**Background**

An equipment supplier sells to shellfish farms, harbour contractors and hire firms. Their divers inspect moorings and gather sea cucumbers and shellfish by hand, with short working times and high insurance. The supplier wants a tethered underwater vehicle with a manipulator arm that a pilot steers by camera from a boat. Its customers repair equipment themselves, often on deck.

**Goals**

- Inspect and collect at 150 m in sea water.
- Pick up 3 kg (weight in water) from the bottom, 0.9 m ahead of the hull.
- Carry at least 10 litres of catch, and rise with 3 kg of it if thrust is lost.
- Move and hold in all three directions, and hold against a 1 m/s current from ahead.
- Show the pilot the view ahead, the gripper and the stern, with light.
- Keep every arm joint where it stands when power or data is lost.
- Let the user exchange a thruster, lamp or camera with hand tools, without opening the sealed electronics.

**Constraints**

- 240 vehicles a year.
- No more than 100 kg in air.
- 550 mm wide, to suit the existing launch cradles, and no longer than 1,300 mm with the arm taken off.
- The existing tether brings 400 V DC, 3 kW at most, and two twisted pairs. The boat lifts the vehicle by a single hook.
- A middle-priced product: cost matters, but a vehicle that fails at sea costs more.
- The maker is a machining, routing and sheet-metal shop with a few welders. The volume doesn't pay for moulds or dies, and assembly is by hand.

---

**What the sea and the catch ask**

At 150 m the pressure is 1025 × 9.81 × 150 = 1.5 MPa. The payload weighs 3 × 9.81 = 29 N in water, but it hangs far ahead of the hull. A 1 m/s current on a front of 0.55 × 0.55 m gives about ½ × 1025 × 0.3025 × 1.2 = 186 N of drag, before the tether's share.

**Arm and basket on one drawer**

The catch has to go from the claw into a basket. With a fixed arm and a basket under the float, the deck covers the basket. A basket ahead of the hull would stay open, but would add its length to the vehicle for good.

So basket and arm share a drawer that runs out 250 mm. That brings nearly the whole basket out from under the deck, and it also gives the reach. With the boom 10° above level and the claw at skid height, the tips stand 402 + 151 + 112 = 665 mm ahead of the slew axis, which is 127 mm ahead of the side plates. That makes 792 mm with the drawer in, which is too short, and 1,042 mm with it out.

The drawer is welded from 12 and 20 mm square aluminium tube. Its runners slide in HDPE channels with 0.7 mm of play in height. At full stroke 425 mm of runner still lies in the shorter channel.

**An open frame that stands on its own plates**

Two 20 mm HDPE side plates are skids, bumpers and frame in one. They are screwed to the edges of an HDPE deck and floor, and HDPE adds no weight in water. A welded metal frame would need separate skids and more floats. Foam on top and 15 kg of lead under the floor hold the vehicle upright and level.

The lifting eye is 14 mm stainless bar. Its nuts clamp through steel sleeves, not through foam, and a spreader under the deck takes the load out towards the plates.

**Six equal motors**

Two thrusters drive ahead, two lift and two push sideways. Four could do with tilted axes, but then holding against a current costs lift. All six use one 350 W frameless motor rated at 1.7 N m; the propellers ask 1.5 and 1.4 N m. The stern pair should push about 2 × 130 = 260 N.

The sideways pair stands 409 mm apart along the hull, so it also turns the vehicle. One of the two rides on the drawer behind the basket.

**Oil for the arm**

Electric joints would put a motor, a gearbox, a pressure housing and a rotating seal at every pivot, all of it weight at the bow. A small cylinder is lighter and stands a stall. One pump at 6 MPa and six valves sit in two acetal boxes full of oil. A bladder keeps the oil at sea pressure, so the boxes need no pressure-proof walls.

- **Shoulder:** a 14 mm piston pushes 154 mm² × 6 MPa = 920 N. Its lever is 117 mm with the boom low and only 25 mm with it upright, so it gives 108 down to 23 N m. Upright is the tight spot: the payload, taken at the very tips, asks 29 N × 0.43 m = 12.5 N m, and the arm itself about 5. With the bow down, the forearm must be folded first.
- **Elbow:** the lever is 41 mm at its worst end, which gives 38 N m. Payload and forearm ask about 22.
- **Slew:** a hydraulic gearmotor gives 9.6 N m, and 18 to 42 teeth make about 21 N m after losses. On a 20° slope the payload asks 29 × 0.79 × sin 20° = 8 N m. The post turns in two polymer bushes.
- **Wrist:** 4.8 N m through 18 to 38 teeth gives about 9.5 N m. A payload 50 mm off the axis asks 1.5. The spindle runs in two ball bearings.
- **Claw:** a 16 mm piston works both jaws through four links, for an estimated 105 N at the tips.
- **Drawer:** an 18 mm bore pushes 1.15 kN at its 4.5 MPa relief. Its 12 mm rod, taken over the full 625 mm, buckles at about 5 kN.

Boom and forearm are pairs of 4 mm aluminium plates. The cheeks that carry the shoulder are 4 mm stainless steel.

**Keeping the sea out**

The electronics bottle is an aluminium tube, 160 mm outside with a 6 mm wall. Its hoop stress is 1.5 × 160 / 12 = 20 MPa. Even an endless tube would buckle only at 2.2 × 69,000 × (6/154)³ = 9 MPa, and the 16 mm caps see about 43 MPa, or some 90 between the aft one's glands. Drivers and converters sit on a thick tray bolted to the aft cap, and four shoes lead their heat to the wet tube. Thruster shafts have two lip seals in tandem on a ceramic sleeve. Zinc buttons guard most of the aluminium that touches stainless steel.

**Made without moulds**

At 240 a year every shape comes from stock.

- Most HDPE pieces are routed or milled, so their inner corners have a cutter's radius. The drawer's channels are sawn from an extruded section.
- Round housings are turned, with sealing and bearing seats cut in one chucking where they must agree.
- Arm plates, forks and float lids are laser-cut; pivots and dowel holes are reamed afterwards.
- The drawer is sawn tube, painted after welding. Crush sleeves take its through-screws.
- Propellers, motors, cylinders, gearmotors, valves, pump, seals, plugs and the energy chain are bought.

**Leads and hoses that move**

Except for the tether, each lead from the bottle is potted in a gland of its aft cap. Thrusters, lamps, cameras and boxes have a keyed plug at the unit, so a change there leaves the bottle shut. The drawer's leads run in an energy chain of 70 mm radius. Eight of the arm's hoses and its camera lead stand in a free bight at the bow for the slew, with a slack bow behind the shoulder cylinder.

**Building and mending**

Sealed units are closed and tested first. The floor takes the channels and rails, then the drawer. The deck comes down complete with bottle, float and four thrusters, the leads are plugged, and the side plates close the frame. The arm goes on last, with three M6 screws. A thruster is freed by two worm-drive bands and a plug; for the sideways ones a side plate comes off first, and for the fore one the pump box is unplugged too.

**Check against the brief**

- **150 m:** the bottle's stress is low; seals and glands are to be tested.
- **3 kg at 0.9 m:** reach and torque met, with 1.02 m to the payload's centre when the tips are at skid height, and 23 N m at the shoulder against about 18 at its worst. The claw's grip on a smooth load is to be tested.
- **10 litres:** met, 248 × 239 × 193 mm = 11.4 litres.
- **Rises with 3 kg:** to be tested; estimated buoyancy is 3.7 kg.
- **Three directions:** each has its thrusters, but holding sideways isn't shown. To port, pieces inside the side plates cover nearly half of each sideways jet by estimate, so sideways thrust is uneven; it has to be measured, and the pieces moved if it's too weak.
- **1 m/s:** to be tested; 260 N against 186 N and the tether, whose drag has to be worked out first: only 74 N is left for it.
- **Views and light:** met, with four cameras, one on the wrist and one on a pan and tilt head astern, and four lamps.
- **Joints hold:** met for a loss of power; pilot checks lock the cylinders, and spring brakes lock slew and wrist. The upright shoulder holds 27 N m against 18, the slew 35 against 8. On a loss of data the controller's software has to shut the valves, which is to be tested.
- **Exchange on deck:** met; the sideways thrusters take longest, as a side plate has 30 screws.
- **100 kg:** missed; the estimate is about 110 kg, 15 of it lead. Before release four of the six lead weights must come out, 4 × 2.5 = 10 kg, together with the foam that floats them, which by estimate brings it just under 100 kg; a finished vehicle has to be weighed to show it. The vehicle then rights itself less firmly, so its trim and the bow's dip have to be worked out anew by then.
- **Width:** met, 550 mm. **Length:** met, 1,166 mm.
- **3 kW:** not shown yet. Each thruster driver is limited to 8 A, so with all else at full load the 48 V side takes 6 × 8 + 9.5 = 57.5 A, or 2.76 kW. That leaves 240 W for the converter's loss, which is by estimate 5%, or 150 W, and has to be measured. A limit of 8.5 A would leave only about 100 W. The pump's driver also allows 8 A, not the 6.5 A counted; that would leave only 168 W, so it has to be set lower. Whether the stern pair pushes 260 N on 8 A each is part of the 1 m/s test.
- **Single hook:** at rest 110 kg puts about 70 MPa in the eye's bar; the jerk of a swell has to be worked out. **Two pairs:** met, one for video and one for data.
- **Volume and tooling:** no moulds; the channels' section has yet to be found in stock, or must be milled from bar. **Cost:** not costed, which is due before release.

The model doesn't have the change to ballast yet: it still has all six lead weights and the foam that floats them.

Two weaknesses stay open. The lift thrusters stand amidships and can't trim the bow. With all six lead weights in, it dips by estimate 9° with the drawer out, and 13 to 29° with a full payload. With only two it dips further, so heavy lifts are made while the lift thrusters hold the vehicle down on the bottom. To cure it, they must be spread along the hull. The arm has no position sensors either: the pilot must run the drawer out and fold the arm by eye before swinging it over the basket. Sensors must be added, unless the buyer, still to be asked, can do without.

design.py (build123d, millimetres) builds the pieces and their assembly, and ends with product, the parts list, where each made piece names the folder of its shop programs. Its other words: bodies: what moves as one, the first standing still; joins: how the copies of a body hold; joints: a tree, each at 0 in the pose drawn; stops: copies that meet at the end of a range; loops: pins that close a linkage; couples: gears, screws, belts and cables; cables: drawn only; order: each copy with the way it comes from, and how far; show: about six seconds of the product at work; yearly: how many are made in a year; spec: the ratings, loads, sizes and flows of such a product; drives: what moves each axis; tools: tool points with their payload; balances: it walks, flies, swims or balances; tolerances: datums, sizes and fits that matter, by piece. Part 1 of 6:

FILE: design.py
"""Tethered inspection and collecting ROV: six thrusters, a catch drawer and a five-function hydraulic arm."""

import math
from functools import cache

from build123d import *


X, Y, Z = Vector(1, 0, 0), Vector(0, 1, 0), Vector(0, 0, 1)
SIDES = (-1, 1)  # port, starboard; the bow is at -x
UP = (Align.CENTER, Align.CENTER, Align.MIN)
DOWN = (Align.CENTER, Align.CENTER, Align.MAX)
PITCH = {3: 0.5, 4: 0.7, 5: 0.8, 6: 1, 8: 1.25, 10: 1.5, 12: 1.5, 14: 2, 16: 1.5}  # M12 and M16 are the threads of sockets
CLEAR = {3: 3.4, 4: 4.5, 5: 5.5, 6: 6.6, 8: 9, 14: 15}
ANODE, ANODE_STUD = (14, 12), (4, 6)
WAVE_GAP = 1.5  # for the wave spring behind a floating bearing
LEAD_SOCKET, BOX_SOCKET = (12, 8, 15), (16, 10, 19)  # thread, its length, hexagon: each unit has a socket, which is screwed in before the unit is shut
PLUG_THREAD, RING_END, PLUG_LONG, LONG_PLUG, BOX_PLUG = (6, 16), 19, 26, 36, 34  # from the unit's face
INSERT_LONG, INSERT_WALL, INNER_PLUG = 6, 2.5, (2, 10)  # the pins inside a unit, and where their plug starts and ends


def at(point, way=Z, x=None):
    """A place whose z points along way. A screw set there goes in against way."""
    return Plane(origin=point, x_dir=x, z_dir=way).location


def deeper(places, depth):
    return [p * Pos(0, 0, -depth) for p in places]


def own(piece, places):
    """The places as the piece that stands at that place sees them."""
    return [piece.inverse() * p for p in places]


def on_each(frames, places):
    return [f * p for f in frames for p in places]


def polar(radius, angle):
    return Vector(radius * math.cos(math.radians(angle)), radius * math.sin(math.radians(angle)))


def point(place, x=0, y=0, z=0):
    return (place * Pos(x, y, z)).position


def way_of(place, x=0, y=0, z=1):
    return (point(place, x, y, z) - place.position).normalized()


# ---- Frame -------------------------------------------------------------------------------------------------------
LENGTH, WIDTH, SHEET = 980, 550, 20
INNER = WIDTH / 2 - SHEET
PLATE_HIGH, ARCH_R, ARCH_RAIL, STERN_LEAN = 480, 1500, 35, 13
BOW_R, STERN_R, SKID_R, WINDOW_R, EDGE_R = 150, 80, 72, 3.2, 2
UPPER_FIELD = (-425, 430, 326, 28)  # from x, to x, sill, end radius
LOWER_FIELD = (-465, 459, 48, 293, 46)  # from x, to x, sill, head, corner radius
TRUSS, VEE_X, VEE_FOOT, VEE_LEAN = 27, (-208, 187), 7, 30
LOWER_BARS = [(-349, -320), (-110, 12), (131, 20), (309, 338)]  # x at the sill and at the head
CROSS_BAR, STEP_BAR = (133, 165), (-201, 72)
FLOOR_Z, DECK_Z = 20, 298
FLOOR_TOP, DECK_TOP = FLOOR_Z + SHEET, DECK_Z + SHEET
FLOOR_X = (-470, 452)
SCREW_PITCH = 68
DECK_ROW = [x + SCREW_PITCH * i for x in (-451, 107) for i in range(6)]
FLOOR_ROW = [-450 + SCREW_PITCH * i for i in range(14)]
BATTEN_X, SPARE_X, BATTEN_W, BATTEN_PAIR = (-7, 376), (-383, 277), 60, 18
FLOOR_WINDOWS = [(-400, 173, 110, 106), (-52, 173, 224, 106), (-345, 0, 190, 150), (-80, 0, 240, 150)]  # x, y, length, width
FLOOR_HOLE = (388, 150, 104)
POST_HOLES = [(468, 60), (470, 100)]
DRAWER_Z, BIG, SMALL = 50, 20, 12  # the underside of the drawer, and its square tubes
BED_Z = DRAWER_Z + BIG

PORT_PLATE, STARBOARD_PLATE = at((0, -INNER, 0), -Y, X), at((0, INNER, 0), -Y, X)
FLOOR, DECK, FLOAT = Pos(0, 0, FLOOR_Z), Pos(0, 0, DECK_Z), Pos(0, 0, DECK_TOP)
BATTENS = [Pos(x, 0, SHEET / 2) for x in BATTEN_X]
WEIGHT = (100, 124, 18)  # lead under the floor trims the vehicle level in pitch and roll, and with its skin and leads nearly 4 kg buoyant, so that it rises with a catch
WEIGHTS = [at((x, y, FLOOR_Z), -Z, X) for x, y in [(258, 127 * k) for k in (-1.5, -0.5, 0.5, 1.5)] + [(-212, y) for y in (-170, 100)]]
WEIGHT_HOLES = [Pos(35 * k, 0, WEIGHT[2]) for k in (-1, 1)]


def side_row(xs, z, sides=SIDES):
    return [at((x, s * WIDTH / 2, z), s * Y) for s in sides for x in xs]


def plate_screws(sides=SIDES):
    pairs = [x + k * BATTEN_PAIR for x in BATTEN_X for k in (-1, 1)]
    return side_row(DECK_ROW, DECK_Z + SHEET / 2, sides) + side_row(FLOOR_ROW, FLOOR_Z + SHEET / 2, sides) + side_row(pairs, SHEET / 2, sides)


# ---- Float and lifting eye ---------------------------------------------------------------------------------------
CROWN_X, CROWN_Z, CROWN_LONG_R, CROWN_CROSS_R, CROWN_REACH = -15, 549, 1550, 570, 525
NOSE_X, CHEEK_X, TAIL_X, FLOAT_HALF = -520, -497, 478, INNER - 1
NOTCH_X, NOTCH_Y = -312, 180
WELL_X, WELL_Y, WELL_R = -8, 160, 95
FLOAT_CORNER, FLOAT_ROUND = 20, 12
FLOAT_RODS = [Pos(x, s * 130) for x in (-330, 350) for s in SIDES]
POCKET_D, POCKET_Z, SLEEVE_D, FLOAT_WASHER = 64, 478, 12, (50, 3)
BAY_X, BAY_HALF, BAY_DEEP, BAY_R = 90, 86, 117, 25  # with the float lifted off and the bands undone, the bottle's tube draws off its tray
STERN_WAY = (390, 112)  # from x, half its width: room for a hand at the tether's plug
LEAD_WAY = (162, 350, 110)  # from x, to x, half its width: the leads pass the deck beside the bottle
HOLLOW_X, HOLLOW_STEP, HOLLOW_HALF, HOLLOW_DEEP, PILLAR_D = (108, 456), 326, 232, 88, 44  # floods, and trims the vehicle level
VENTS = [r * Pos(3.5 - POCKET_D / 2, 0) for r in FLOAT_RODS[2:]]
EYE_X, EYE_SPAN, EYE_D, EYE_TOP, EYE_R, EYE_END = -65, 70, 14, 619, 28, 272
EYE_PLATE, EYE_SEAT_Z = (108, 32, 4), 544
RING_R, RING_D = 21, 6
EYE_LEGS = [Pos(EYE_X + k * EYE_SPAN / 2, 0) for k in (-1, 1)]
EYE_SLEEVE, EYE_HOLE = 20, 20.5  # the nuts clamp through steel, not through the foam and the deck
SPINE, SPREADER_X, SPREADER_HALF, SPREADER_TUBE = (40, 25, 3), (-132, 92), 215, 25  # a channel and two beams lift the deck beside the plates
SPINE_AT = at((SPREADER_X[0] + SPREADER_TUBE / 2, 0, DECK_Z), -Z, X)
COMPASS_D, COMPASS_LONG, COMPASS_FLANGE = 24, 90, 4
COMPASSES = [at((-230, s * 60, DECK_Z), -Z, X) for s in SIDES]  # they reach up into the foam, 200 or more from motors, coils and their leads
COMPASS_HOLES = [Pos(k * 21, 0, COMPASS_FLANGE) for k in (-1, 1)]
LEAD_HOLE = (-345, 210, 40)

# ---- Feet and stays ----------------------------------------------------------------------------------------------
FOOT_LEG, FOOT_T, FOOT_LONG, FOOT_PIVOT = 20, 3, 28, 12
FOOT_HOLES = [Pos(k * 8, 13, FOOT_T) for k in (-1, 1)]
STAY_Y, STAY_X = 228, ((-312, -310), (340, 317))  # x at the floor and at the deck
STAY_D, STAY_LONG, STAY_START, STAY_EYE, STAY_NUT = 14, 180, 27, 7, (15, 10)  # the eyes are DIN 444 M6


def foot_at(x, y, z, up):
    """A foot on the floor or the deck, with its upright's face at y and its sole pointing inboard."""
    return at((x, y, z), up * Z, -math.copysign(1, y) * up * X)


def pivot_screw(foot, grip):
    return foot * at((0, -grip, FOOT_PIVOT), -Y)


STAY_ENDS = [(Vector(low, s * STAY_Y, FLOOR_TOP + FOOT_PIVOT), Vector(high, s * STAY_Y, DECK_Z - FOOT_PIVOT)) for low, high in STAY_X for s in SIDES]
STAYS = [at(a, b - a, Y) for a, b in STAY_ENDS]
STAY_EYES = [at(p, q - p, Y) for a, b in STAY_ENDS for p, q in ((a, b), (b, a))]
FLOOR_FEET = [foot_at(a.X, a.Y - math.copysign(STAY_EYE / 2, a.Y), FLOOR_TOP, 1) for a, b in STAY_ENDS]
DECK_FEET = [foot_at(b.X, b.Y - math.copysign(STAY_EYE / 2, b.Y), DECK_Z, -1) for a, b in STAY_ENDS]

# ---- Camera and lamp pods (z forward from the back wall) ---------------------------------------------------------
BIG_POD = dict(body=50, waist=60, thread=60, pitch=1.5, collar=88, face=108, bezel=68, glass=48, thick=8, room=42, shelf=82, back=26, anode=at(polar(25, 45) + 24 * Z, polar(1, 45)))
SMALL_POD = dict(body=36, waist=35, thread=40, pitch=1, collar=38, face=56, bezel=45, glass=30, thick=6, room=26, shelf=26, back=18, anode=at((0, -18, 6.5), -Y))
POD_WALL, BEZEL_LIP, CORD = 10, 4, 2
POD_TURNS = (-90, 0, 0, -90, 0, 0, 0, 180)  # each body is clamped with its anode inboard
BACK_SEAM, BACK_SCREWS = 4, [Rot(0, 0, 45 + 90 * k) * at((BIG_POD["body"] / 2, 0, 9), X) for k in range(4)]
POD_Y, RING_Z, RING_WIDE, RING_OD, RING_LUG, RING_PIVOT, RING_SLIT = 218, 44, 12, 57, 14, 38, 3.4
UPPER_POD_X, LOWER_POD_X, LOWER_POD_DIP = -412, -436, 15
POD_FEET = [foot_at(x, s * (POD_Y - RING_LUG / 2), z, up) for x, z, up in ((UPPER_POD_X, DECK_TOP, 1), (LOWER_POD_X, DECK_Z, -1)) for s in SIDES]
BIG_PODS = [Pos(x, s * POD_Y, z) * Rot(0, -dip, 0) * at((0, 0, 0), -X, lug) * Pos(-RING_PIVOT, 0, -RING_Z)
            for x, z, dip, lug in ((UPPER_POD_X, DECK_TOP + FOOT_PIVOT, 0, -Z), (LOWER_POD_X, DECK_Z - FOOT_PIVOT, LOWER_POD_DIP, Z)) for s in SIDES]
FEET = FLOOR_FEET + DECK_FEET + POD_FEET
PIVOT_NUTS = [f * at((0, FOOT_T, FOOT_PIVOT), Y) for f in FEET]
CLIP_LONG, CLIP_THICK, CLIP_HIGH, CLIP_Z, CLIP_PAIR, CLIP_GRIP, CLIP_BAR, CLIP_BAND = 30, 14, 21, 18, 10, 11, 6, 8
CLIP_BASE = SMALL_POD["body"] / 2 + CLIP_HIGH
CLIP_SCREWS = [at((CLIP_BASE - CLIP_GRIP, 0, k * CLIP_PAIR), -X) for k in (-1, 1)]

# ---- Thrusters (z toward the propeller, from the tube's tail face; the inside -------------------------
TUBE_D, COLLAR_D, TUBE_BORE, STATOR_D, BOLT_R = 64, 68, 52, 50, 29
LONG_TUBE, SHORT_TUBE, TUBE_SEAMS = (192, 44), (108, 18), (-34, -128)  # length, collar
STATOR_Z, WEB_Z, SPIGOT, NOSE_LONG, NOSE_BORE = (-80, -18), (-95, -81), 12, 28, 42
FIXED_Z, SHAFT_START, LEAD_BORE = (-93, -85), -95.5, (-18, 6)  # the fixed bearing lies between a shoulder and a circlip, in the tube and on the shaft
BORE_CLIP, SHAFT_CLIP = (27.2, 1.3, 1.2), (9.6, 1.1, 1)  # DIN 472 and DIN 471: the groove across and wide, and the ring thick
SIDE_PORT_Z, SIDE_PORT_R = -170, 32.5
SHAFT_D, SHAFT_NECK, ROTOR_SEAT, SHAFT_END, SHAFT_TAP, DRIVE_PIN_Z = 10, 9.95, 13, 77, 12, 56  # the rear bearing slips over the neck
B6000, B6804 = (10, 15.1, 15.7, 26, 8), (20, 23.8, 24.3, 32, 7)  # bore, inner ring, outer ring's bore, outside, width
BEARING_SEAT, WRIST_SEAT, FLOATING = 25.99, 31.99, 0.03  # M7; the second seat of each pair is so much wider, and its bearing slides in
CONE_FLANGE, CONE_SLOPE, SPIDER_Z, SPIDER_T, SPIDER_BORE = 5, ((50, 12), (30, 36)), 43, 8, 24
CONE_END, CONE_SEAT, CONE_BORE = SPIDER_Z + SPIDER_T, B6000[4] + WAVE_GAP - SPIGOT, 14
SEAL, SEAL_SLEEVE = (12, 20, 5), 14  # two seals in tandem, with grease between them, run on a ceramic sleeve that stands clear of the pin's hole
SEAL_ZS = [Pos(0, 0, CONE_END - k * SEAL[2]) for k in (2, 1)]
MAIN_DUCT, SIDE_DUCT = (176, 75, 84), (140, 60, 130)  # outside, length, the blades' pitch
DUCT_WALL, HUB_Z, HUB_D = 8, (54, 83), 26
STRUTS, STRUT_PAIR = (60, 180, 300), 7
STERN_AT, VERTICAL_AT, VERTICAL_LEAN = (330, 150, 191), (172, 337), 8
LATERAL_HIGH = 75
# The sideways pair, on the drawer and on the floor, straddle the centre of mass. Each looks through a window of the side plates, and the pilot's
# command is shared between them by their levers
LATERAL_AT = ((-163, 62, BED_Z + BIG + LATERAL_HIGH), (246, 50, FLOOR_TOP + LATERAL_HIGH))
BAND_PITCH, BAND_WIDE, BAND_T, SADDLE_BAR, MAIN_BAND_Z, SIDE_BAND_Z = 50, 12, 0.6, 12, -82, -48
SADDLE_PIN, PIN_GROOVE = (6, 10), (6.4, 1.5)  # a pin in each saddle takes the thrust in a groove of the tube
SADDLE_PIN_AT = at((TUBE_D / 2 - PIN_GROOVE[1] + 0.2, 0, 0), -X)
THRUSTERS = ([at((STERN_AT[0], s * STERN_AT[1], STERN_AT[2]), X, (0, s * 3, -2)) for s in SIDES]
             + [Pos(WELL_X, s * VERTICAL_AT[0], VERTICAL_AT[1]) * Rot(s * VERTICAL_LEAN, 0, 0) for s in SIDES]
             + [at(p, way, Z) for p, way in zip(LATERAL_AT, (Y, -Y))])
MAINS, LATERALS = THRUSTERS[:4], THRUSTERS[4:]
NOSES = [t * Pos(0, 0, -LONG_TUBE[0]) for t in MAINS] + [t * Pos(0, 0, -SHORT_TUBE[0]) for t in LATERALS]
CONES = [t * Rot(0, 0, a) for t, a in zip(THRUSTERS, (0, 0, -90, 90, 0, 0))]  # their anodes look inboard or down
CONE_ANODE = at((-sum(d for d, z in CONE_SLOPE) / 4, 0, sum(z for d, z in CONE_SLOPE) / 2), (CONE_SLOPE[0][1] - CONE_SLOPE[1][1], 0, (CONE_SLOPE[0][0] - CONE_SLOPE[1][0]) / 2))
BOLTS = [polar(BOLT_R, 45 + 90 * k) for k in range(4)]
TAIL_SCREWS = [Pos(b.X, b.Y, CONE_FLANGE) for b in BOLTS]
NOSE_SCREWS = [at((b.X, b.Y, -CONE_FLANGE), -Z) for b in BOLTS]
NOSE_PORT, SIDE_PORT = at((0, 0, -NOSE_LONG), -Z), at((SIDE_PORT_R, 0, SIDE_PORT_Z), X)
THRUSTER_PORTS = [n * NOSE_PORT for n in NOSES[:2]] + [t * SIDE_PORT for t in THRUSTERS[2:4]] + [n * NOSE_PORT for n in NOSES[4:]]
THRUSTER_PLUGS = [t * SIDE_PORT for t in THRUSTERS[:2]] + [n * NOSE_PORT for n in NOSES[2:4]]
SADDLES = ([at(point(t, z=MAIN_BAND_Z), X, Z) for t in THRUSTERS[:2]]  # x toward the saddle's root
           + [t * Pos(0, 0, MAIN_BAND_Z) * Rot(0, 0, -s * 90) for t, s in zip(THRUSTERS[2:4], SIDES)]
           + [at(point(t, z=SIDE_BAND_Z), way_of(t), -Z) for t in LATERALS])
STERN_SADDLE_SCREWS = [Pos(p.position.X + k * 37, p.position.Y, DECK_TOP) for p in SADDLES[:2] for k in (-1, 1)]
WELL_SADDLE_SCREWS = [Pos(WELL_X, s * y, DECK_TOP) for s in SIDES for y in (32, 58)]
SIDE_SADDLE_SCREWS = [at(point(p, LATERAL_HIGH + SHEET, 0, k * 11), -Z) for p in SADDLES[4:] for k in (-1, 1)]


def duct_screws(duct):
    step = math.degrees(STRUT_PAIR / (duct[0] / 2 - DUCT_WALL))
    return [Rot(0, 0, a + k * step) * at((duct[0] / 2, 0, SPIDER_Z + SPIDER_T / 2), X) for a in STRUTS for k in (-1, 1)]


DUCT_SCREWS = on_each(MAINS, duct_screws(MAIN_DUCT)) + on_each(LATERALS, duct_screws(SIDE_DUCT))

# ---- Electronics bottle (z forward from the aft cap's face, y up, x to port) --------------------------
BOTTLE_D, BOTTLE_BORE, BOTTLE_LONG, CAP_D, CAP_FLANGE, CAP_PLATE, CAP_SPIGOT = 160, 148, 300, 166, 12, 16, 20
BOTTLE = at((408, 0, 350), -X, -Y)
AFT_CAP, FORE_CAP = BOTTLE, BOTTLE * Pos(0, 0, BOTTLE_LONG) * Rot(0, 180, 0)
CAP_RINGS = (19, 26)
CAP_SCREWS = [at(polar(77, 60 * k), -Z) for k in range(6)]
PORT_PITCH, GLAND_HOLE, GLAND_LONG, GLAND_NUT = 20, 10.2, 18, (10, 14, 4)  # the leads are potted in glands, which nuts hold; only the tether is plugged here
GLAND_STEM = CAP_PLATE + GLAND_NUT[2] + 2
PORT_ROWS = {56.5: ("port stern lamp", "starboard stern lamp"),
             39: ("port lamp", "valves", "pump", "servos", "starboard lamp"),
             21.5: ("port drive", "port lift", "fore sway", "aft sway", "starboard lift", "starboard drive"),
             -21.5: ("port camera", "wrist camera", None, None, "compass", "starboard camera"),
             -39: ("tilt camera", None, None, None, "depth")}
LEAD_PORTS = {name: at((PORT_PITCH * ((len(row) - 1) / 2 - k), y, 0), -Z) for y, row in PORT_ROWS.items() for k, name in enumerate(row) if name}
TETHER_PORT, SENSOR_PORT, VENT_PORT = at((0, -50, 0), -Z), LEAD_PORTS.pop("depth"), at((0, -23, 0), -Z)
CAP_EARTH = at((PORT_PITCH, -54, CAP_PLATE), Z, Y)
CAP_ANODES = [at((k * PORT_PITCH, 0, 0), -Z) for k in (-1, 1)]
CRADLE, CRADLE_CHAMFER, CRADLE_BAR, CRADLE_GROOVE = (30, 230, 42), (28, 24), 150, (14, 1)  # each lies against a cap's flange, and a band through it holds the tube down
CRADLES = [at((point(c, z=CAP_FLANGE + CRADLE[0] / 2).X, 0, DECK_Z), Z, way_of(c, z=-1)) for c in (AFT_CAP, FORE_CAP)]
CRADLE_HANGERS = [Pos(0, s * 102, SHEET) for s in SIDES]
BOTTLE_HIGH = BOTTLE.position.Z - DECK_Z
TRAY_W, TRAY_LONG, TRAY_T, TRAY_EARS = 104, 240, 25, (12, 130)
TRAY = BOTTLE * at((0, TRAY_T / 2, CAP_PLATE), Y, Z)
TRAY_SCREWS = [at((TRAY_EARS[0], i * 59.5, j * 6 - TRAY_T / 2), X) for i in (-1, 1) for j in (-1, 1)]
EARTHS = [AFT_CAP * CAP_EARTH, TRAY * at((24, 32, -TRAY_T), -Z, Y)]
SHOE_LONG, SHOE_R, SHOE_GRIP, PAD_T = 60, BOTTLE_BORE / 2 - 0.75, 10, 1  # four shoes lead the tray's heat to the tube, through pads that the bore squeezes by a quarter
SHOES = [at((x, 0, -TRAY_T / 2), X, s * Y) for x in (94, 170) for s in SIDES]
SHOE_SCREWS = [at((TRAY_W / 2 + SHOE_GRIP, 0, k * 18), X) for k in (-1, 1)]
THERMISTOR = at((228, TRAY_W / 2, -18), Y, Z)
TRAY_GUIDE, TRAY_GUIDE_T = at((TRAY_LONG, 0, -TRAY_T / 2), X, Y), 6
TRAY_GUIDE_SCREWS = [Pos(k * 35, 0, TRAY_GUIDE_T) for k in (-1, 1)]
CONVERTER, CONVERTER_AT = (150, 72, 40), at((115, 0, -TRAY_T), -Z, X)
CONVERTER_SCREWS = [Pos(i * 68, j * 30, CONVERTER[2]) for i in (-1, 1) for j in (-1, 1)]
LOW_CONVERTER, LOW_CONVERTER_AT = (37, 58, 13), at((217, 21, -TRAY_T), -Z, X)
MULTIPLEXER, MULTIPLEXER_AT = (40, 36, 12), at((217, -30, -TRAY_T), -Z, X)
DRIVER, DRIVERS = (48, 14, 28), [Pos(58, 15 * k) for k in range(3, -4, -1)]
FUSES, FUSES_AT = (18, TRAY_W, 20), Pos(97, 0)
BOARD, BOARD_HOLES, STANDOFF = (120, 90, 1.6), [Pos(i * 55, j * 40) for i in (-1, 1) for j in (-1, 1)], 10
BOARD_AT = Pos(172, 0, STANDOFF)
STANDOFFS = [BOARD_AT * h for h in deeper(BOARD_HOLES, STANDOFF)]
SOCKETS = {"supply": (2, 38), "port lamp": (12, 40), "starboard lamp": (21.5, 40), "port stern lamp": (31, 40), "starboard stern lamp": (40.5, 40), "valves": (52, 8),
           "servos": (34, -38), "video": (18, -38), "compass": (-14, -38), "depth": (-46, -38), "drivers": (-55, 4), "link": (-42, 38), "heat": (4, -38)}  # pin 1 of each, on the board

# ---- Pan and tilt head, stern lamps -------------------------------------------------------------------
SERVO_D, SERVO_LONG, HORN_D, HORN_T, YOKE_T, YOKE_REACH, YOKE_RIM, TILT_HIGH = 36, 28, 28, 6, 4, 50, 20, 60
PAN = Pos(410, 0, FLOOR_TOP)
YOKE = PAN * Pos(0, 0, SERVO_LONG + HORN_T)
TILT = YOKE * at((0, YOKE_REACH - YOKE_T, TILT_HIGH), -Y, X)
SERVO_BOLTS = [at((k * 12, 0, 0), -Z) for k in (-1, 1)]
HORN_BOLTS = [Pos(k * CLIP_PAIR, 0, 0) for k in (-1, 1)]
YOKE_AT = YOKE * Pos(0, YOKE_REACH) * Rot(0, 0, 180)
YOKE_SCREWS = on_each([YOKE], deeper(HORN_BOLTS, -YOKE_T))
TILT_SCREWS = deeper(on_each([TILT], SERVO_BOLTS), -YOKE_T)
SERVO_IN, SERVO_OUT, FEED_ANGLE, FEED_R = 4, 11, 225, 70  # from a servo's base to its leads; the pan servo's feed comes down outside the coil and passes under it
COIL_R, COIL_PITCH, COIL_START, COIL_BEND = 40, 7, 150, 19  # the lead to the tilt servo lies in two slack turns, which the pan winds in and out
YOKE_TIE, TIED_LEAD = YOKE_AT * Pos(0, 0, 28), 5.4  # the tie that keeps the coil's pull off the tilt servo's outlet, and the lead's room under it
STERN_CLIPS = [at(point(CRADLES[0], 0, s * 34, -CRADLE[2] - CLIP_BASE), X, Z) for s in SIDES]
TILT_CLIP = at(point(TILT, z=SERVO_LONG + HORN_T + CLIP_BASE), X, Y)

# ---- Rails and drawer --------------------------------------------------------------------------------------------
RAIL_X, RAIL_Z, RAIL_HIGH, RAIL_T = -495, 48, 40, 4
RAIL_ENDS, RUNNER_ENDS = {-1: 294, 1: 180}, {-1: 250, 1: 180}  # to starboard they end ahead of the aft sway thruster's jet
GUIDE_Y, GUIDE_W, GUIDE_HIGH, SIDE_PLAY, TOP_PLAY = 175, 28, 40, 1, 0.6
RAIL_Y = GUIDE_Y + GUIDE_W + RAIL_T
RAIL_SCREWS = [at((x, s * RAIL_Y, z), s * Y) for s in SIDES for x in (-487, -473, -393, -235, -30, RAIL_ENDS[s] - 67) for z in (56, 74)]
GUIDE_SCREWS = [at((x, s * (GUIDE_Y + 20.5), FLOOR_Z), -Z) for s in SIDES for x in (-462, -260, -200, 100, RAIL_ENDS[s] - 24)]
KEEPER = (-174, 32, 44, 101, 3)  # x, width, from z, to z, thickness
KEEPER_SCREWS = [at((KEEPER[0] + k * 7, -RAIL_Y - KEEPER[4], 52), -Y) for k in (-1, 1)]
RAILS = [Pos(0, s * GUIDE_Y, FLOOR_TOP) for s in SIDES]
STROKE = 250
TUBE_WALLS, TUBE_CORE_R = {SMALL: 2, BIG: 3, SPREADER_TUBE: 2}, 0.5  # of the square tubes, by their size
RUNNER_Y, RUNNER_X = 178, -510
PLAIN_CROSS_X, DRILLED_CROSS_X = (-500, -85, 75), (-430, -275)
BASKET_X, BASKET_HALF, BASKET_TOP, POST_X = (-510, -79), 133, 265, (-504, -207, -85)
WALL_X = -241  # the basket ends here; behind it lies the fore sway thruster, whose duct looks out between two starboard posts
CAGE_END, CAGE_HALF, TIE_TOP, BRACE_X, BRACE_RISE = 85, 115, 205, -22, 30
CAGE_Y = CAGE_HALF - SMALL / 2
POST_LONG = BASKET_TOP - BED_Z - 2 * SMALL
LEVELS = (BED_Z + SMALL / 2, BASKET_TOP - SMALL / 2)
MESH_T, MESH_PITCH, MESH_WEB = 1.5, (14, 19), 2
SIDE_MESH, SHORT_MESH, BACK_MESH, FLOOR_MESH = (248, 190), (POST_X[2] - WALL_X, BASKET_TOP - SMALL - BED_Z - BIG), (238, 190), (240, 238)
FRONT_SHEET = (2 * (BASKET_HALF - SMALL) - 1, BASKET_TOP - BED_Z, 1.5)
BEARER, BEARER_Y, GUSSET = (140, 20, 8), CAGE_HALF - SMALL - 10, (75, 3)  # the gusset's height and thickness
BEARER_TOP = DRAWER_Z + BEARER[2]
TRIM_WIDE, TRIM_HIGH, TRIM_RIM, FLOAT_LID_T, BEARER_PITCH = 2 * (CAGE_HALF - SMALL) - 2, 186, 18, 2, 50
TRIM_LONGS = [k * BEARER_PITCH + 2 * TRIM_RIM for k in (2, 1)]  # the aft one ends ahead of the aft sway thruster's duct
BEARERS = [Pos(PLAIN_CROSS_X[2] + k * (BIG + BEARER[0]) / 2, 0, BEARER_TOP) for k in (-1, 1)]
TRIM_FLOATS = [b * Pos((long - TRIM_LONGS[0]) / 2, 0) for b, long in zip(BEARERS, TRIM_LONGS)]  # they carry half the wet weight of the drawer and the arm
TRIM_HOLES = [[Pos(k * (long / 2 - TRIM_RIM), s * BEARER_Y, TRIM_HIGH + FLOAT_LID_T) for s in SIDES for k in (-1, 1)] for long in TRIM_LONGS]
TRIM_ROD, TRIM_NUTS = 205, [f * p for f, places in zip(TRIM_FLOATS, TRIM_HOLES) for p in places]
SWAY_BAR = at((LATERAL_AT[0][0], 0, BED_Z), Z, Y)
SWAY_BAR_ANODE = Pos(-80, 0, BIG)
BOW_X, BOW_HALF, BOW_RUN, BOW_FLARE, BEAM_Y, BOW_TOP = -666, 72, 120, 35, 50, 174
BOW_Z, BOW_VENT = BED_Z + BIG / 2, (19, 5)  # the vent's y and diameter
BOW_WIDE = BOW_HALF + BOW_RUN * math.tan(math.radians(BOW_FLARE))
BOW_END = PLAIN_CROSS_X[0] + BIG / 2
BOW_POSTS = [Pos(x, s * y, BED_Z + BIG) for x, y in ((BOW_X, 66), (BOW_X + BOW_RUN, BEAM_Y)) for s in SIDES]
CHAIN_Y, CHAIN_W, CHAIN_HIGH, CHAIN_LINK = -145, 22, 20, 24
CHAIN_LOOP, CHAIN_R, CHAIN_ENDS, CHAIN_SAG = (-154, 157), 71, (264, 238), (-95, 95)
CHAIN_LOW = CHAIN_LOOP[1] - CHAIN_R
CHAIN_BACK = CHAIN_LOW + CHAIN_HIGH + 1
CHAIN_BED = (95, CHAIN_ENDS[0])
CHAIN_ARM_T = RUNNER_Y - BIG / 2 + CHAIN_Y - CHAIN_W / 2
CHAIN_ARM = Pos(CHAIN_ENDS[1] - 12, CHAIN_Y - (CHAIN_W + CHAIN_ARM_T) / 2, DRAWER_Z + 2)
CHAIN_FIXED = [Pos(CHAIN_ENDS[0] - d, CHAIN_Y, CHAIN_LOW - CHAIN_HIGH / 2 + 2) for d in (6, 17)]
CHAIN_MOVING = [at((CHAIN_ENDS[1] - d, -RUNNER_Y + BIG / 2, CHAIN_BACK), -Y) for d in (7, 17)]
BED_SCREWS = [at((x, CHAIN_Y, FLOOR_Z), -Z) for x in (115, 215)]

# ---- Hydraulic boxes (x as the vehicle's, y up, z outboard from the joint face; the inside -------------
BOX_X, BOX_Y, BOX_Z, BOX_LONG, BOX_HIGH, BOX_DEEP = -368, 151, 94, 242, 134, 54
BOX_WALL, BOX_SOLE, BOX_ROOF, BOX_SKIN, BOX_SLOPE, BOX_R, BOX_EDGE = 12, 18, 16, 5, (45, 30), 4.5, 3
LID_T, GASKET_T, GASKET_W, GASKET_SEAT, BOX_FOOT_Y = 15, 1, 4, 0.8, 160
BOXES = [at((BOX_X, s * BOX_Y, BOX_Z), -Y, X) for s in SIDES]  # the starboard pieces are mirrored in z
LID_HOLES = [(x, y) for x in (-114, -43.5, 43.5, 114) for y in (5, BOX_HIGH - 5)]
LID_SCREWS = [b * at((x, y, s * LID_T), s * Z) for b, s in zip(BOXES, SIDES) for x, y in LID_HOLES]
BOX_SCREWS = [at((x, s * BOX_FOOT_Y, DRAWER_Z), -Z) for s in SIDES for x in DRILLED_CROSS_X]
BOX_PORTS = [at((BOX_X + BOX_LONG / 2, s * (BOX_Y + 28), BOX_Z + 34), X) for s in SIDES]
FILL_PLUG, FILL_PLUGS = (8, 14), [b * at((0, BOX_HIGH, -s * 12), Y) for b, s in zip(BOXES, SIDES)]  # a long thread, for the acetal
# The pump box is the tank, and only there does the return line open. The valve box breathes to it through a drain hose without flow,
# so that the bladder keeps both at the sea's pressure. The oil is ISO VG 15
TANK_HIGH, PORT_HIGH, BANJO_HIGH, VALVE_PITCH, MAIN_PORTS = 20.5, 32, 68, 29, (-6, 6)  # supply and return
DRAIN_PORT, DRAWER_PORTS = -VALVE_PITCH, [VALVE_PITCH + x for x in MAIN_PORTS]
ARM_PORTS = [VALVE_PITCH * k + x for k in (-3, -2, -1, 2, 3) for x in MAIN_PORTS]  # slew, claw, elbow, shoulder, wrist
VALVE_BOLTS = [(VALVE_PITCH * (k + 0.5), y) for y, ks in ((PORT_HIGH, (-4, -1, 0, 1, 3)), (BANJO_HIGH, (-4, -3, -2, -1, 1, 2, 3))) for k in ks]  # each pair of ports lies between two screws
FITTING_LONG, BANJO, BANJO_DIP = 14, (9, 8, 16), 45  # with their ferrules; the banjo's eye across and high, and its reach
PUMP_BOLTS = [(x, y) for y in (PORT_HIGH, 62) for x in (-16, 16)]
BLADDER_AT = (-70, 52)


def fittings(ports, side):
    return [at((BOX_X + x, side * (BOX_Y - LID_T / 2), BOX_Z), -Z) for x in ports]


MAIN_FITTINGS = fittings(MAIN_PORTS, -1) + fittings(MAIN_PORTS, 1)
LID_FITTINGS = fittings([*DRAWER_PORTS, DRAIN_PORT], -1) + fittings([DRAIN_PORT], 1)
BANJOS = [BOXES[0] * at((x, BANJO_HIGH, -LID_T), -Z, polar(1, 180 + BANJO_DIP)) for x in ARM_PORTS]  # between the valve lid and the basket
LID_ANODES = fittings([105], -1) + fittings([50], 1)

# ---- Arm (x aft and z up in its own plane, from the slew axis) ---------------------------------------------------
SLEW_AT, SLEW_ANGLE = Vector(-617, -28, 0), -8
ARM = Pos(SLEW_AT) * Rot(0, 0, SLEW_ANGLE)
BASE_T, BLOCK_X, BLOCK_HALF, BLOCK_TOP, BLOCK_BOSS = 8, (-648, -595), 76, 220, 33
BASE_TOP = BOW_TOP + BASE_T
BASE_OUTLINE = [(-676, -78), (-582, -78), (-582, -6), (-534, 36), (-534, 64), (-590, 78), (-676, 78)]
BASE_SCREWS = [Pos(p.position.X, p.position.Y, BASE_TOP) for p in (BOW_POSTS[0], BOW_POSTS[1], BOW_POSTS[3])]
BLOCK_SCREWS = [at((x, y, BOW_TOP), -Z) for x in (-638, -604) for y in (-66, 40)]
BLOCK_DOWEL, BLOCK_DOWELS = (6, 16), [at((-621, y, BOW_TOP), -Z) for y in (-68, 60)]  # they bring the two bushes into line
SLOT_RUN, SLOT_PLAY = 1, 0.03  # base plate and wrist cover have a hole for one dowel, and for the other a slot, so much longer and wider than it
BLOCK_ANODE = at((-621, BLOCK_HALF, 202), Y)
POST_D, POST_TOE, POST_FLAT, POST_COLLAR = 20, 16, 8.5, 28
UPPER_BUSH, LOWER_BUSH = (POST_D, 23, 10, 30, 1.5), (POST_TOE, 18, BASE_T, 24, 1)  # bore, outside, length in its seat, flange across and thick
BACKLASH, KEYWAYS = 0.15, {8: (2, 5), 10: (3, 6.4)}  # DIN 6885 by the shaft: width, and reach from the axis
SLEW_MODULE, SLEW_TEETH, SLEW_FACE, SLEW_SHAFT, SLEW_PILOT, SLEW_FLANGE = 1.25, (18, 42), 20, 10, 26, 7  # the gears in the block, packed in grease
SLEW_GEAR_Z, SLEW_CENTRES, GEAR_ROOM = BASE_TOP + 1, SLEW_MODULE * sum(SLEW_TEETH) / 2, SLEW_FACE + 2
SLEW_MOTOR = Pos(SLEW_AT.X, SLEW_AT.Y + SLEW_CENTRES, BOW_TOP)
SLEW_MOTOR_D, SLEW_MOTOR_LONG = 42, 82  # with its brake and planetary gearbox
SLEW_MOTOR_SCREWS = [at((k * (SLEW_MOTOR_D / 2 + 6), 0, -SLEW_FLANGE), -Z) for k in (-1, 1)]
SLEW_PORTS = [at((SLEW_MOTOR_D / 2, s * 7, 10 - SLEW_MOTOR_LONG), X) for s in SIDES]
SLEW_FLOAT = 0.4  # twice what the faced plate, the block, their anodising and the post can add up to
SLEW_LIMIT, STOP_R, STOP_PIN, STOP_DEEP = 160, 24, (8, 20), 12  # two pins meet just past the limit, and spare the hoses
TURRET_Z, TURRET_HIGH, TURRET_X = 229, 22, (-33, 38)
STOP_HOLES = [Pos(SLEW_AT.X + STOP_R, SLEW_AT.Y, BLOCK_TOP), ARM * at((-STOP_R, 0, TURRET_Z), -Z)]
PLATE_T, OUTER_GAP, BOOM_GAP = 4, 54, 44
SHOULDER, LIFT_BASE = Vector(29, 361), Vector(-42, 259)
CHEEK_BOLTS, CHEEK_PINS = ([(x, TURRET_Z + TURRET_HIGH / 2) for x in xs] for xs in ((-14, 19), (-26, 31)))  # flush and painted over
CHEEK_DOWEL = (6, 16)  # two a side carry the arm's moment, 950 N each when the shoulder stalls; their holes are reamed through cheek and foot together
BOOM_LONG, BOOM_RISE, BOOM_END, BOOM_BELLY = 438, 52, 14, (-29, 32)
LIFT_PIN, FOLD_BASE, BOOM_SPACERS = (183, 16), (224, -13), [(203, 1), (188, -18), (219, 20)]
BOOM_WINDOWS = [[(412, -7), (412, 9), (333, 14), (343, -13)], [(327, -14), (317, 15), (243, 19), (243, -20)],
                [(168, -20), (166, 14), (103, 9), (103, -16)], [(91, -15), (91, 7), (30, 2), (30, -8)]]
STRIP_LONG, STRIP_T, STRIP_PITCH, STRIPS = 134, 8, 30, ((104, 19, 6.5), (330, 21, -4.5))  # along, across, angle
WRIST, WRIST_DIP, ROLL = Vector(-189, -160), 53, 18  # from the elbow
FOLD_PIN, FOREARM_SPACERS = (-73, -33), [(-97, -28), (-99, -57)]
FOREARM_OUTLINE = [(-4, 13), (-122, -21), (-142, -36), (-182, -89), (-153, -111), (-125, -78), (7, -12)]
FOREARM_WINDOWS = [[(-62, -24), (-62, -14), (-20, -4), (-18, -16)], [(-123, -45), (-105, -41), (-110, -56)]]
PIN_D, PIN_END, PIN_PLAY, BUSH_D, BUSH_PLAY, EYE_WIDE = 10, 8, 0.05, 13, 0.1, 12


def upright(x, z, y=0):
    """A sketch plane in the arm's plane: its x aft, its y up, its z to port."""
    return ARM * at((x, y, z), -Y, X)


TURRET = upright(0, 0)
BOOM = upright(*tuple(SHOULDER)[:2]) * Rot(0, 180, 0) * Rot(0, 0, BOOM_RISE)
ELBOW = SHOULDER + polar(BOOM_LONG, 180 - BOOM_RISE)
FOREARM = upright(ELBOW.X, ELBOW.Y)
ACROSS = way_of(ARM, 0, 1, 0)
HOUSING = FOREARM * at(WRIST, polar(1, 180 + WRIST_DIP), polar(1, 90 + WRIST_DIP))
CLAW = HOUSING * Rot(0, 0, ROLL)
STRIP_PLACES = [BOOM * Pos(u, w) * Rot(0, 0, a) * Rot(-90, 0, 0) for u, w, a in STRIPS]


def both_ends(frame, spots, wide):
    return [frame * at((p[0], p[1], s * wide / 2), s * Z) for s in SIDES for p in map(tuple, spots)]


LONG_PINS = [TURRET * Pos(SHOULDER), TURRET * Pos(LIFT_BASE), FOREARM, FOREARM * Pos(*FOLD_PIN)]
SHORT_PINS = [BOOM * Pos(*LIFT_PIN), BOOM * Pos(*FOLD_BASE)]
OUTER_WIDE, BOOM_WIDE = OUTER_GAP + 2 * PLATE_T, BOOM_GAP + 2 * PLATE_T
PIN_SCREWS = [p for pins, wide in ((LONG_PINS, OUTER_WIDE), (SHORT_PINS, BOOM_WIDE)) for pin in pins for p in both_ends(pin, [(0, 0)], wide)]
STRIP_BOLTS = [Vector(u, w) + polar(STRIP_PITCH * k, a) for u, w, a in STRIPS for k in range(-2, 3)]

# Wrist (z toward the claw, x toward the camera
HOUSING_LONG, HOUSING_TOP, BELLY_X, COVER_T, WEB_END, CHANNEL_R, CHANNEL = 135, 51, -4, 9, -38, 8.5, (2, 45.5, 36)  # rim, roof, width
ROOF_R, NECK, WRIST_SEAL, SPINDLE_HOLE = 3, (36, 6), (20, 28, 4), 22  # a seal at each end and liquid gasket on the joints keep the gear room full of grease
WRIST_SHIM, WRIST_FLOAT = (31.8, 27, 0.5), 0.05  # each bearing takes the thrust one way: the rear one against the housing, the front one against a shim in the cover
COVER_SEAT = B6804[4] + WRIST_FLOAT + WRIST_SHIM[2]
WRIST_SEAL_ZS = (WEB_END, NECK[1] - WRIST_SEAL[2])  # both go in from outside, so that the sea presses each onto its shoulder
RING_RELIEF = (28, 1)  # across and deep: the rear bearing's shoulder meets only its outer ring
COVER_DOWEL, COVER_DOWELS = (3, 12), [Pos(18, s * 22, -COVER_T) for s in SIDES]
DOWEL_OUT, DOWEL_SEAT = 5, 5.5  # into the cover, and the depth there
HOUSING_ANODE = at((26, OUTER_GAP / 2, -31), Y)
MODULE, PINION_TEETH, WHEEL_TEETH, GEAR_Z = 1, 18, 38, (-22, -10)
MOTOR_X = MODULE * (PINION_TEETH + WHEEL_TEETH) / 2
GEAR_FLOOR, MOTOR_SHAFT, MOTOR_PILOT, MOTOR_D, MOTOR_LONG = GEAR_Z[0] - 1, 8, 12, 32, 74
MOTOR_PORTS = [at((0, s * 7, -MOTOR_LONG), -Z) for s in SIDES]
HOUSING_BOLTS = [at((x, s * OUTER_WIDE / 2, z), s * Y) for s in SIDES for x in (8, 29) for z in (-70, -94, -118)]
COVER_SCREWS = [Pos(x, s * y) for x, y in ((44, 20), (-18, 17)) for s in SIDES]
MOTOR_SCREWS = [Pos(MOTOR_X + 11, s * 7, GEAR_FLOOR) for s in SIDES]
SWIVEL_Z, SWIVEL_LONG, SWIVEL_X = -100, 24, (-10, 11)  # it lies under the motor, between the channel's walls
SWIVEL_SCREWS = [at((7, s * OUTER_GAP / 2, SWIVEL_Z - 6), s * Y) for s in SIDES]
SWIVEL_PORTS = [at((0, s * 12, SWIVEL_Z - SWIVEL_LONG), -Z) for s in SIDES]
WRIST_CLIP = HOUSING * at((HOUSING_TOP + CLIP_BASE, 0, -54), Z, -X)
CLIPS = [WRIST_CLIP, TILT_CLIP, *STERN_CLIPS]
SMALL_PODS = deeper(CLIPS, CLIP_Z)
PODS = [p * Rot(0, 0, a) for p, a in zip(BIG_PODS + SMALL_PODS, POD_TURNS)]
POD_SIZES = [BIG_POD] * len(BIG_PODS) + [SMALL_POD] * len(SMALL_PODS)

# Claw (a jaw's x points outward and its y along the tines, from its pivot)
FRAME_Z, FRAME_HALF, FRAME_GAP, JAW_PIVOT, JAW_LUG = (8, 22), 20, 30, (10.5, 98), 7
FRAME_ANODE = at((12, JAW_PIVOT[0] + JAW_LUG, sum(FRAME_Z) / 2), Y)
JAW_OPEN, JAW_PIN, JAW_BOSS, JAW_BACK, JAW_END = 18, Vector(23, -7), 6.5, 20, 30
FORK_X, FORK_T, SLOT_ROOT, SLOT_WIDE, JAW_FRONT = 14, 8, 14, 8.3, 2
LINK_LONG, LINK_WIDE, LINK_T, LINK_LAYERS, CLAW_PIN_D, LINK_EYE = 48, 11, 3, (20.3, 23.5), 6, 6.1
CLAW_TRAVEL, CLAW_PISTON, CROSSHEAD_BACK, CROSSHEAD_WIDE, CROSS_PIN_D, CLAW_WASHER = (-4, 9.5), 16, 19, 16, 10, (9, 3.2, 0.8)
TINE_T, TINE_ROOT, TINE_LAP, TINE_GAPS, FORK_STEM = 5, JAW_END + 1, 14, (40, 5), 30  # each tine is welded all round a lap of 14 x 8, which bears 60 MPa at a stalled grip
TINE_BACK, TINE_FACE = [(FORK_X, TINE_ROOT), (23, 105), (-9, 174)], [(3, TINE_ROOT), (13, 105), (-12, 171)]
TINE_TIE, TINE_TIE_D = Pos(14.5, 120, -TINE_GAPS[1] / 2), 5  # between the narrow fork's tines
JAW_SIDES = [CLAW * Rot(0, 0, a) for a in (180, 0)]  # the wide fork, the narrow fork
JAWS = [f * at((0, *JAW_PIVOT), X, Y) * Rot(0, 0, -JAW_OPEN) for f in JAW_SIDES]
LINK_END = Vector(*JAW_PIVOT) + JAW_PIN.rotate(Axis.Z, -JAW_OPEN)
CROSS_Z = LINK_END.Y - math.sqrt(LINK_LONG**2 - LINK_END.X**2)
CROSS_PIN = CLAW * at((0, 0, CROSS_Z), X, Y)
LINKS = [f * at((x, 0, CROSS_Z), X, (0, LINK_END.X, LINK_END.Y - CROSS_Z)) for f in JAW_SIDES for x in (-LINK_LAYERS[0] - LINK_T, LINK_LAYERS[1])]
CROSS_PIN_LONG, LINK_PIN_LONG = 2 * (LINK_LAYERS[1] + LINK_T + 0.2), sum(LINK_LAYERS) + 2 * (LINK_T + 0.2)
LINK_PINS = [j * Pos(JAW_PIN.X, JAW_PIN.Y, (LINK_LAYERS[1] - LINK_LAYERS[0]) / 2) for j in JAWS]

CLAW_WASHERS = [p for pins, wide in ((JAWS, 2 * FRAME_HALF), ([CROSS_PIN], CROSS_PIN_LONG), (LINK_PINS, LINK_PIN_LONG)) for pin in pins for p in both_ends(pin, [(0, 0)], wide)]
CLAW_SCREWS = deeper(CLAW_WASHERS, -CLAW_WASHER[2])
FORK_SCREWS = [at((JAW_BACK, 21, k * 8), X) for k in (-1, 1)]
FORK = at((FORK_X - FORK_T, 0, 0), X, -Z)
FRAME_SCREWS = [at((s * FRAME_HALF, 0, sum(FRAME_Z) / 2), s * X) for s in SIDES]

# Cylinders of shoulder, elbow and drawer: length of the body, and from eye to eye when shut; then barrel, bore and rod
RAM_FLOOR, RAM_HEAD, PISTON, SLIM_RAM, STOUT_RAM = 16, 20, 10, (18, 14, 8), (21, 18, 12)  # the drawer's long rod buckles at 5 kN, over four times its push
RAM_PORTS = {SLIM_RAM: 16, STOUT_RAM: 29}  # how far their banjo ports reach from the axis; the drawer's hoses pass outboard of a box's spacer
LIFT_RAM, FOLD_RAM, DRAWER_RAM = (169, 181, SLIM_RAM), (157, 169, SLIM_RAM), (296, 375, STOUT_RAM)
STUD_BORE, STUD_JOURNAL, STUD_FOOT, STUDS = 6.1, EYE_WIDE + 0.4, (50, 8), {"drawer": (14, 4.5), "floor": (26, 34.5)}  # collar: across, high
DRAWER_RAM_Y, CRUSH_D = 144, 10
DRAWER_STUD, FLOOR_STUD = Pos(DRILLED_CROSS_X[1], DRAWER_RAM_Y, BED_Z), Pos(DRILLED_CROSS_X[1] + DRAWER_RAM[1], DRAWER_RAM_Y, FLOOR_TOP)
CRUSH_YS = (-BOX_FOOT_Y, DRAWER_RAM_Y, BOX_FOOT_Y)


def on_stud(stud, kind, part=0.5):
    return point(stud, z=STUDS[kind][1] + part * STUD_JOURNAL)


def ram(base, tip, pin):
    """The places of a cylinder's barrel and of its rod."""
    return [at(p, tip - base, pin.cross(tip - base)) for p in (base, tip)]


LIFT = ram(LONG_PINS[1].position, SHORT_PINS[0].position, ACROSS)
FOLD = ram(SHORT_PINS[1].position, LONG_PINS[3].position, ACROSS)
PUSH = ram(on_stud(DRAWER_STUD, "drawer"), on_stud(FLOOR_STUD, "floor"), Z)

FLOOR_SCREWS = GUIDE_SCREWS + BED_SCREWS + SIDE_SADDLE_SCREWS[2:]
DECK_SCREWS = STERN_SADDLE_SCREWS + WELL_SADDLE_SCREWS + on_each(CRADLES, CRADLE_HANGERS)
PAN_SCREWS = deeper(on_each([PAN], SERVO_BOLTS), -SHEET)
MOTOR_AT = HOUSING * Pos(MOTOR_X, 0, WEB_END)
FITTINGS = LID_FITTINGS + on_each([SLEW_MOTOR], SLEW_PORTS) + on_each([MOTOR_AT], MOTOR_PORTS) + on_each([HOUSING], SWIVEL_PORTS)
POD_PORTS = on_each(PODS, [at((0, 0, 0), -Z)])
LONG_PLUGS, LEAD_PLUGS = THRUSTER_PORTS[:4] + POD_PORTS[:4], THRUSTER_PORTS[4:] + POD_PORTS[4:]
INNER_PLUGS = on_each(THRUSTER_PORTS, [at((0, 0, -LEAD_SOCKET[1]), -Z)]) + [p * at((0, 0, size["shelf"]), -Z) for p, size in zip(PODS, POD_SIZES)]  # on the socket, or on the module's back
BOX_INNER_PLUGS = on_each(BOX_PORTS, [at((0, 0, -BOX_SOCKET[1]), -Z)])
ANODES = (on_each(CONES, [CONE_ANODE]) + on_each([AFT_CAP], CAP_ANODES) + LID_ANODES + [SWAY_BAR * SWAY_BAR_ANODE, BLOCK_ANODE, HOUSING * HOUSING_ANODE, CLAW * FRAME_ANODE]
          + [p * size["anode"] for p, size in zip(PODS, POD_SIZES)])


# ==== Features ====================================================================================================
def drill(places, d, depth):
    with Locations(*places):
        Cylinder(d / 2, depth, align=DOWN, mode=Mode.SUBTRACT)


def tap(places, d, depth):
    """A blind thread, with the core hole that the tap needs under it."""
    drill(places, d, depth)
    drill(places, d - PITCH[d], depth + 2 * PITCH[d])


def ream(places, d, depth):
    """A blind seat for a dowel, with the room that the reamer needs under it."""
    drill(places, d, depth)
    drill(places, d - 0.2, depth + 2)


def anode_seat(places):
    tap(places, ANODE_STUD[0], ANODE_STUD[1] + 1.5)


def sink(places, d, depth):
    """A clearance hole, countersunk for ISO 10642."""
    drill(places, CLEAR[d], depth)
    with Locations(*places):
        Cone(d / 2, 1.12 * d, 0.62 * d, align=DOWN, mode=Mode.SUBTRACT)


def half_section(*steps):
    """The section of a round piece, from corners given as (diameter, z)."""
    with BuildSketch(Plane.XZ) as section:
        with BuildLine():
            Polyline([(d / 2, z) for d, z in steps], close=True)
        make_face()
    return section.sketch


def outline(corners, radius=0):
    with BuildSketch() as shape:
        with BuildLine():
            Polyline([tuple(c) for c in corners], close=True)
        make_face()
        if radius:
            fillet(shape.vertices(), radius)
    face = shape.face()
    return face if face.normal_at().Z > 0 else -face


def bar(a, b, wide):
    """A strip of a sketch along a to b, running on past both."""
    a, b = Vector(a), Vector(b)
    with Locations((a + b) / 2):
        Rectangle((b - a).length + 2 * wide, wide, rotation=math.degrees(math.atan2((b - a).Y, (b - a).X)), mode=Mode.SUBTRACT)


def corners(sketch):
    """The vertices at which an outline turns sharply."""
    ends = [(e @ t, e % t) for e in sketch.edges() for t in (0, 1)]
    meeting = lambda v: [way for p, way in ends if (p - Vector(v)).length < 1e-4]
    return [v for v in sketch.vertices() if len(m := meeting(v)) == 2 and m[0].cross(m[1]).length > 0.05]


def ring_groove(bore, z):
    """The corners of a groove for a 2 mm O-ring on a spigot, squeezed by a fifth."""
    return [(bore - 0.1, z - 1.35), (bore - 3.2, z - 1.35), (bore - 3.2, z + 1.35), (bore - 0.1, z + 1.35)]


def seam(d, z):
    """The corners of a shallow turned line, toward +z."""
    return [(d, z - 1), (d - 0.6, z - 1), (d - 0.6, z + 1), (d, z + 1)]


def involute(module, teeth):
    pitch = module * teeth / 2
    base, root, tip = pitch * math.cos(math.radians(20)), pitch - 1.25 * module, pitch + module
    unwound = lambda r: math.degrees(math.sqrt((r / base) ** 2 - 1) - math.acos(base / r))
    half = lambda r: math.degrees((math.pi * module / 2 - BACKLASH) / (2 * pitch)) + unwound(pitch) - unwound(max(r, base))
    low, mid = max(base, root), (max(base, root) + tip) / 2
    with BuildSketch() as wheel:
        with BuildLine():
            for a in (360 * k / teeth for k in range(teeth)):
                for s in (-1, 1):
                    ThreePointArc([polar(r, a + s * half(r)) for r in (low, mid, tip)])
                    if root < base:
                        Line(polar(root, a + s * half(low)), polar(low, a + s * half(low)))
                ThreePointArc([polar(tip, a + s * half(tip)) for s in (-1, 0, 1)])
                ThreePointArc([polar(root, b) for b in (a + half(low), a + 180 / teeth, a + 360 / teeth - half(low))])
        make_face()
    return wheel.sketch


def pinion(module, teeth, wide, shaft):
    key, reach = KEYWAYS[shaft]
    with BuildPart() as p:
        extrude(involute(module, teeth), wide, dir=Z)
        drill([Pos(0, 0, wide)], shaft, wide)
        Box(reach, key, wide, align=(Align.MIN, Align.CENTER, Align.MIN), mode=Mode.SUBTRACT)
    return p.part


def motor_shaft(d, out, keyed):
    """From inside the motor, out past its face, with a key at the end."""
    key, reach = KEYWAYS[d]
    with BuildPart() as p:
        with Locations((0, 0, out)):
            Cylinder((d + 0.03) / 2, out + 16, align=DOWN)
            Box(reach - 0.2, key - 0.02, keyed, align=(Align.MIN, Align.CENTER, Align.MAX))
    return p.part


def sleeve(outside, bore, long):
    with BuildPart() as p:
        Cylinder(outside / 2, long, align=UP)
        Cylinder(bore / 2, long, align=UP, mode=Mode.SUBTRACT)
    return p.part


def block(long, wide, high, radius=2):
    with BuildPart() as p:
        with BuildSketch():
            RectangleRounded(long, wide, radius)
        extrude(amount=high)
    return p.part
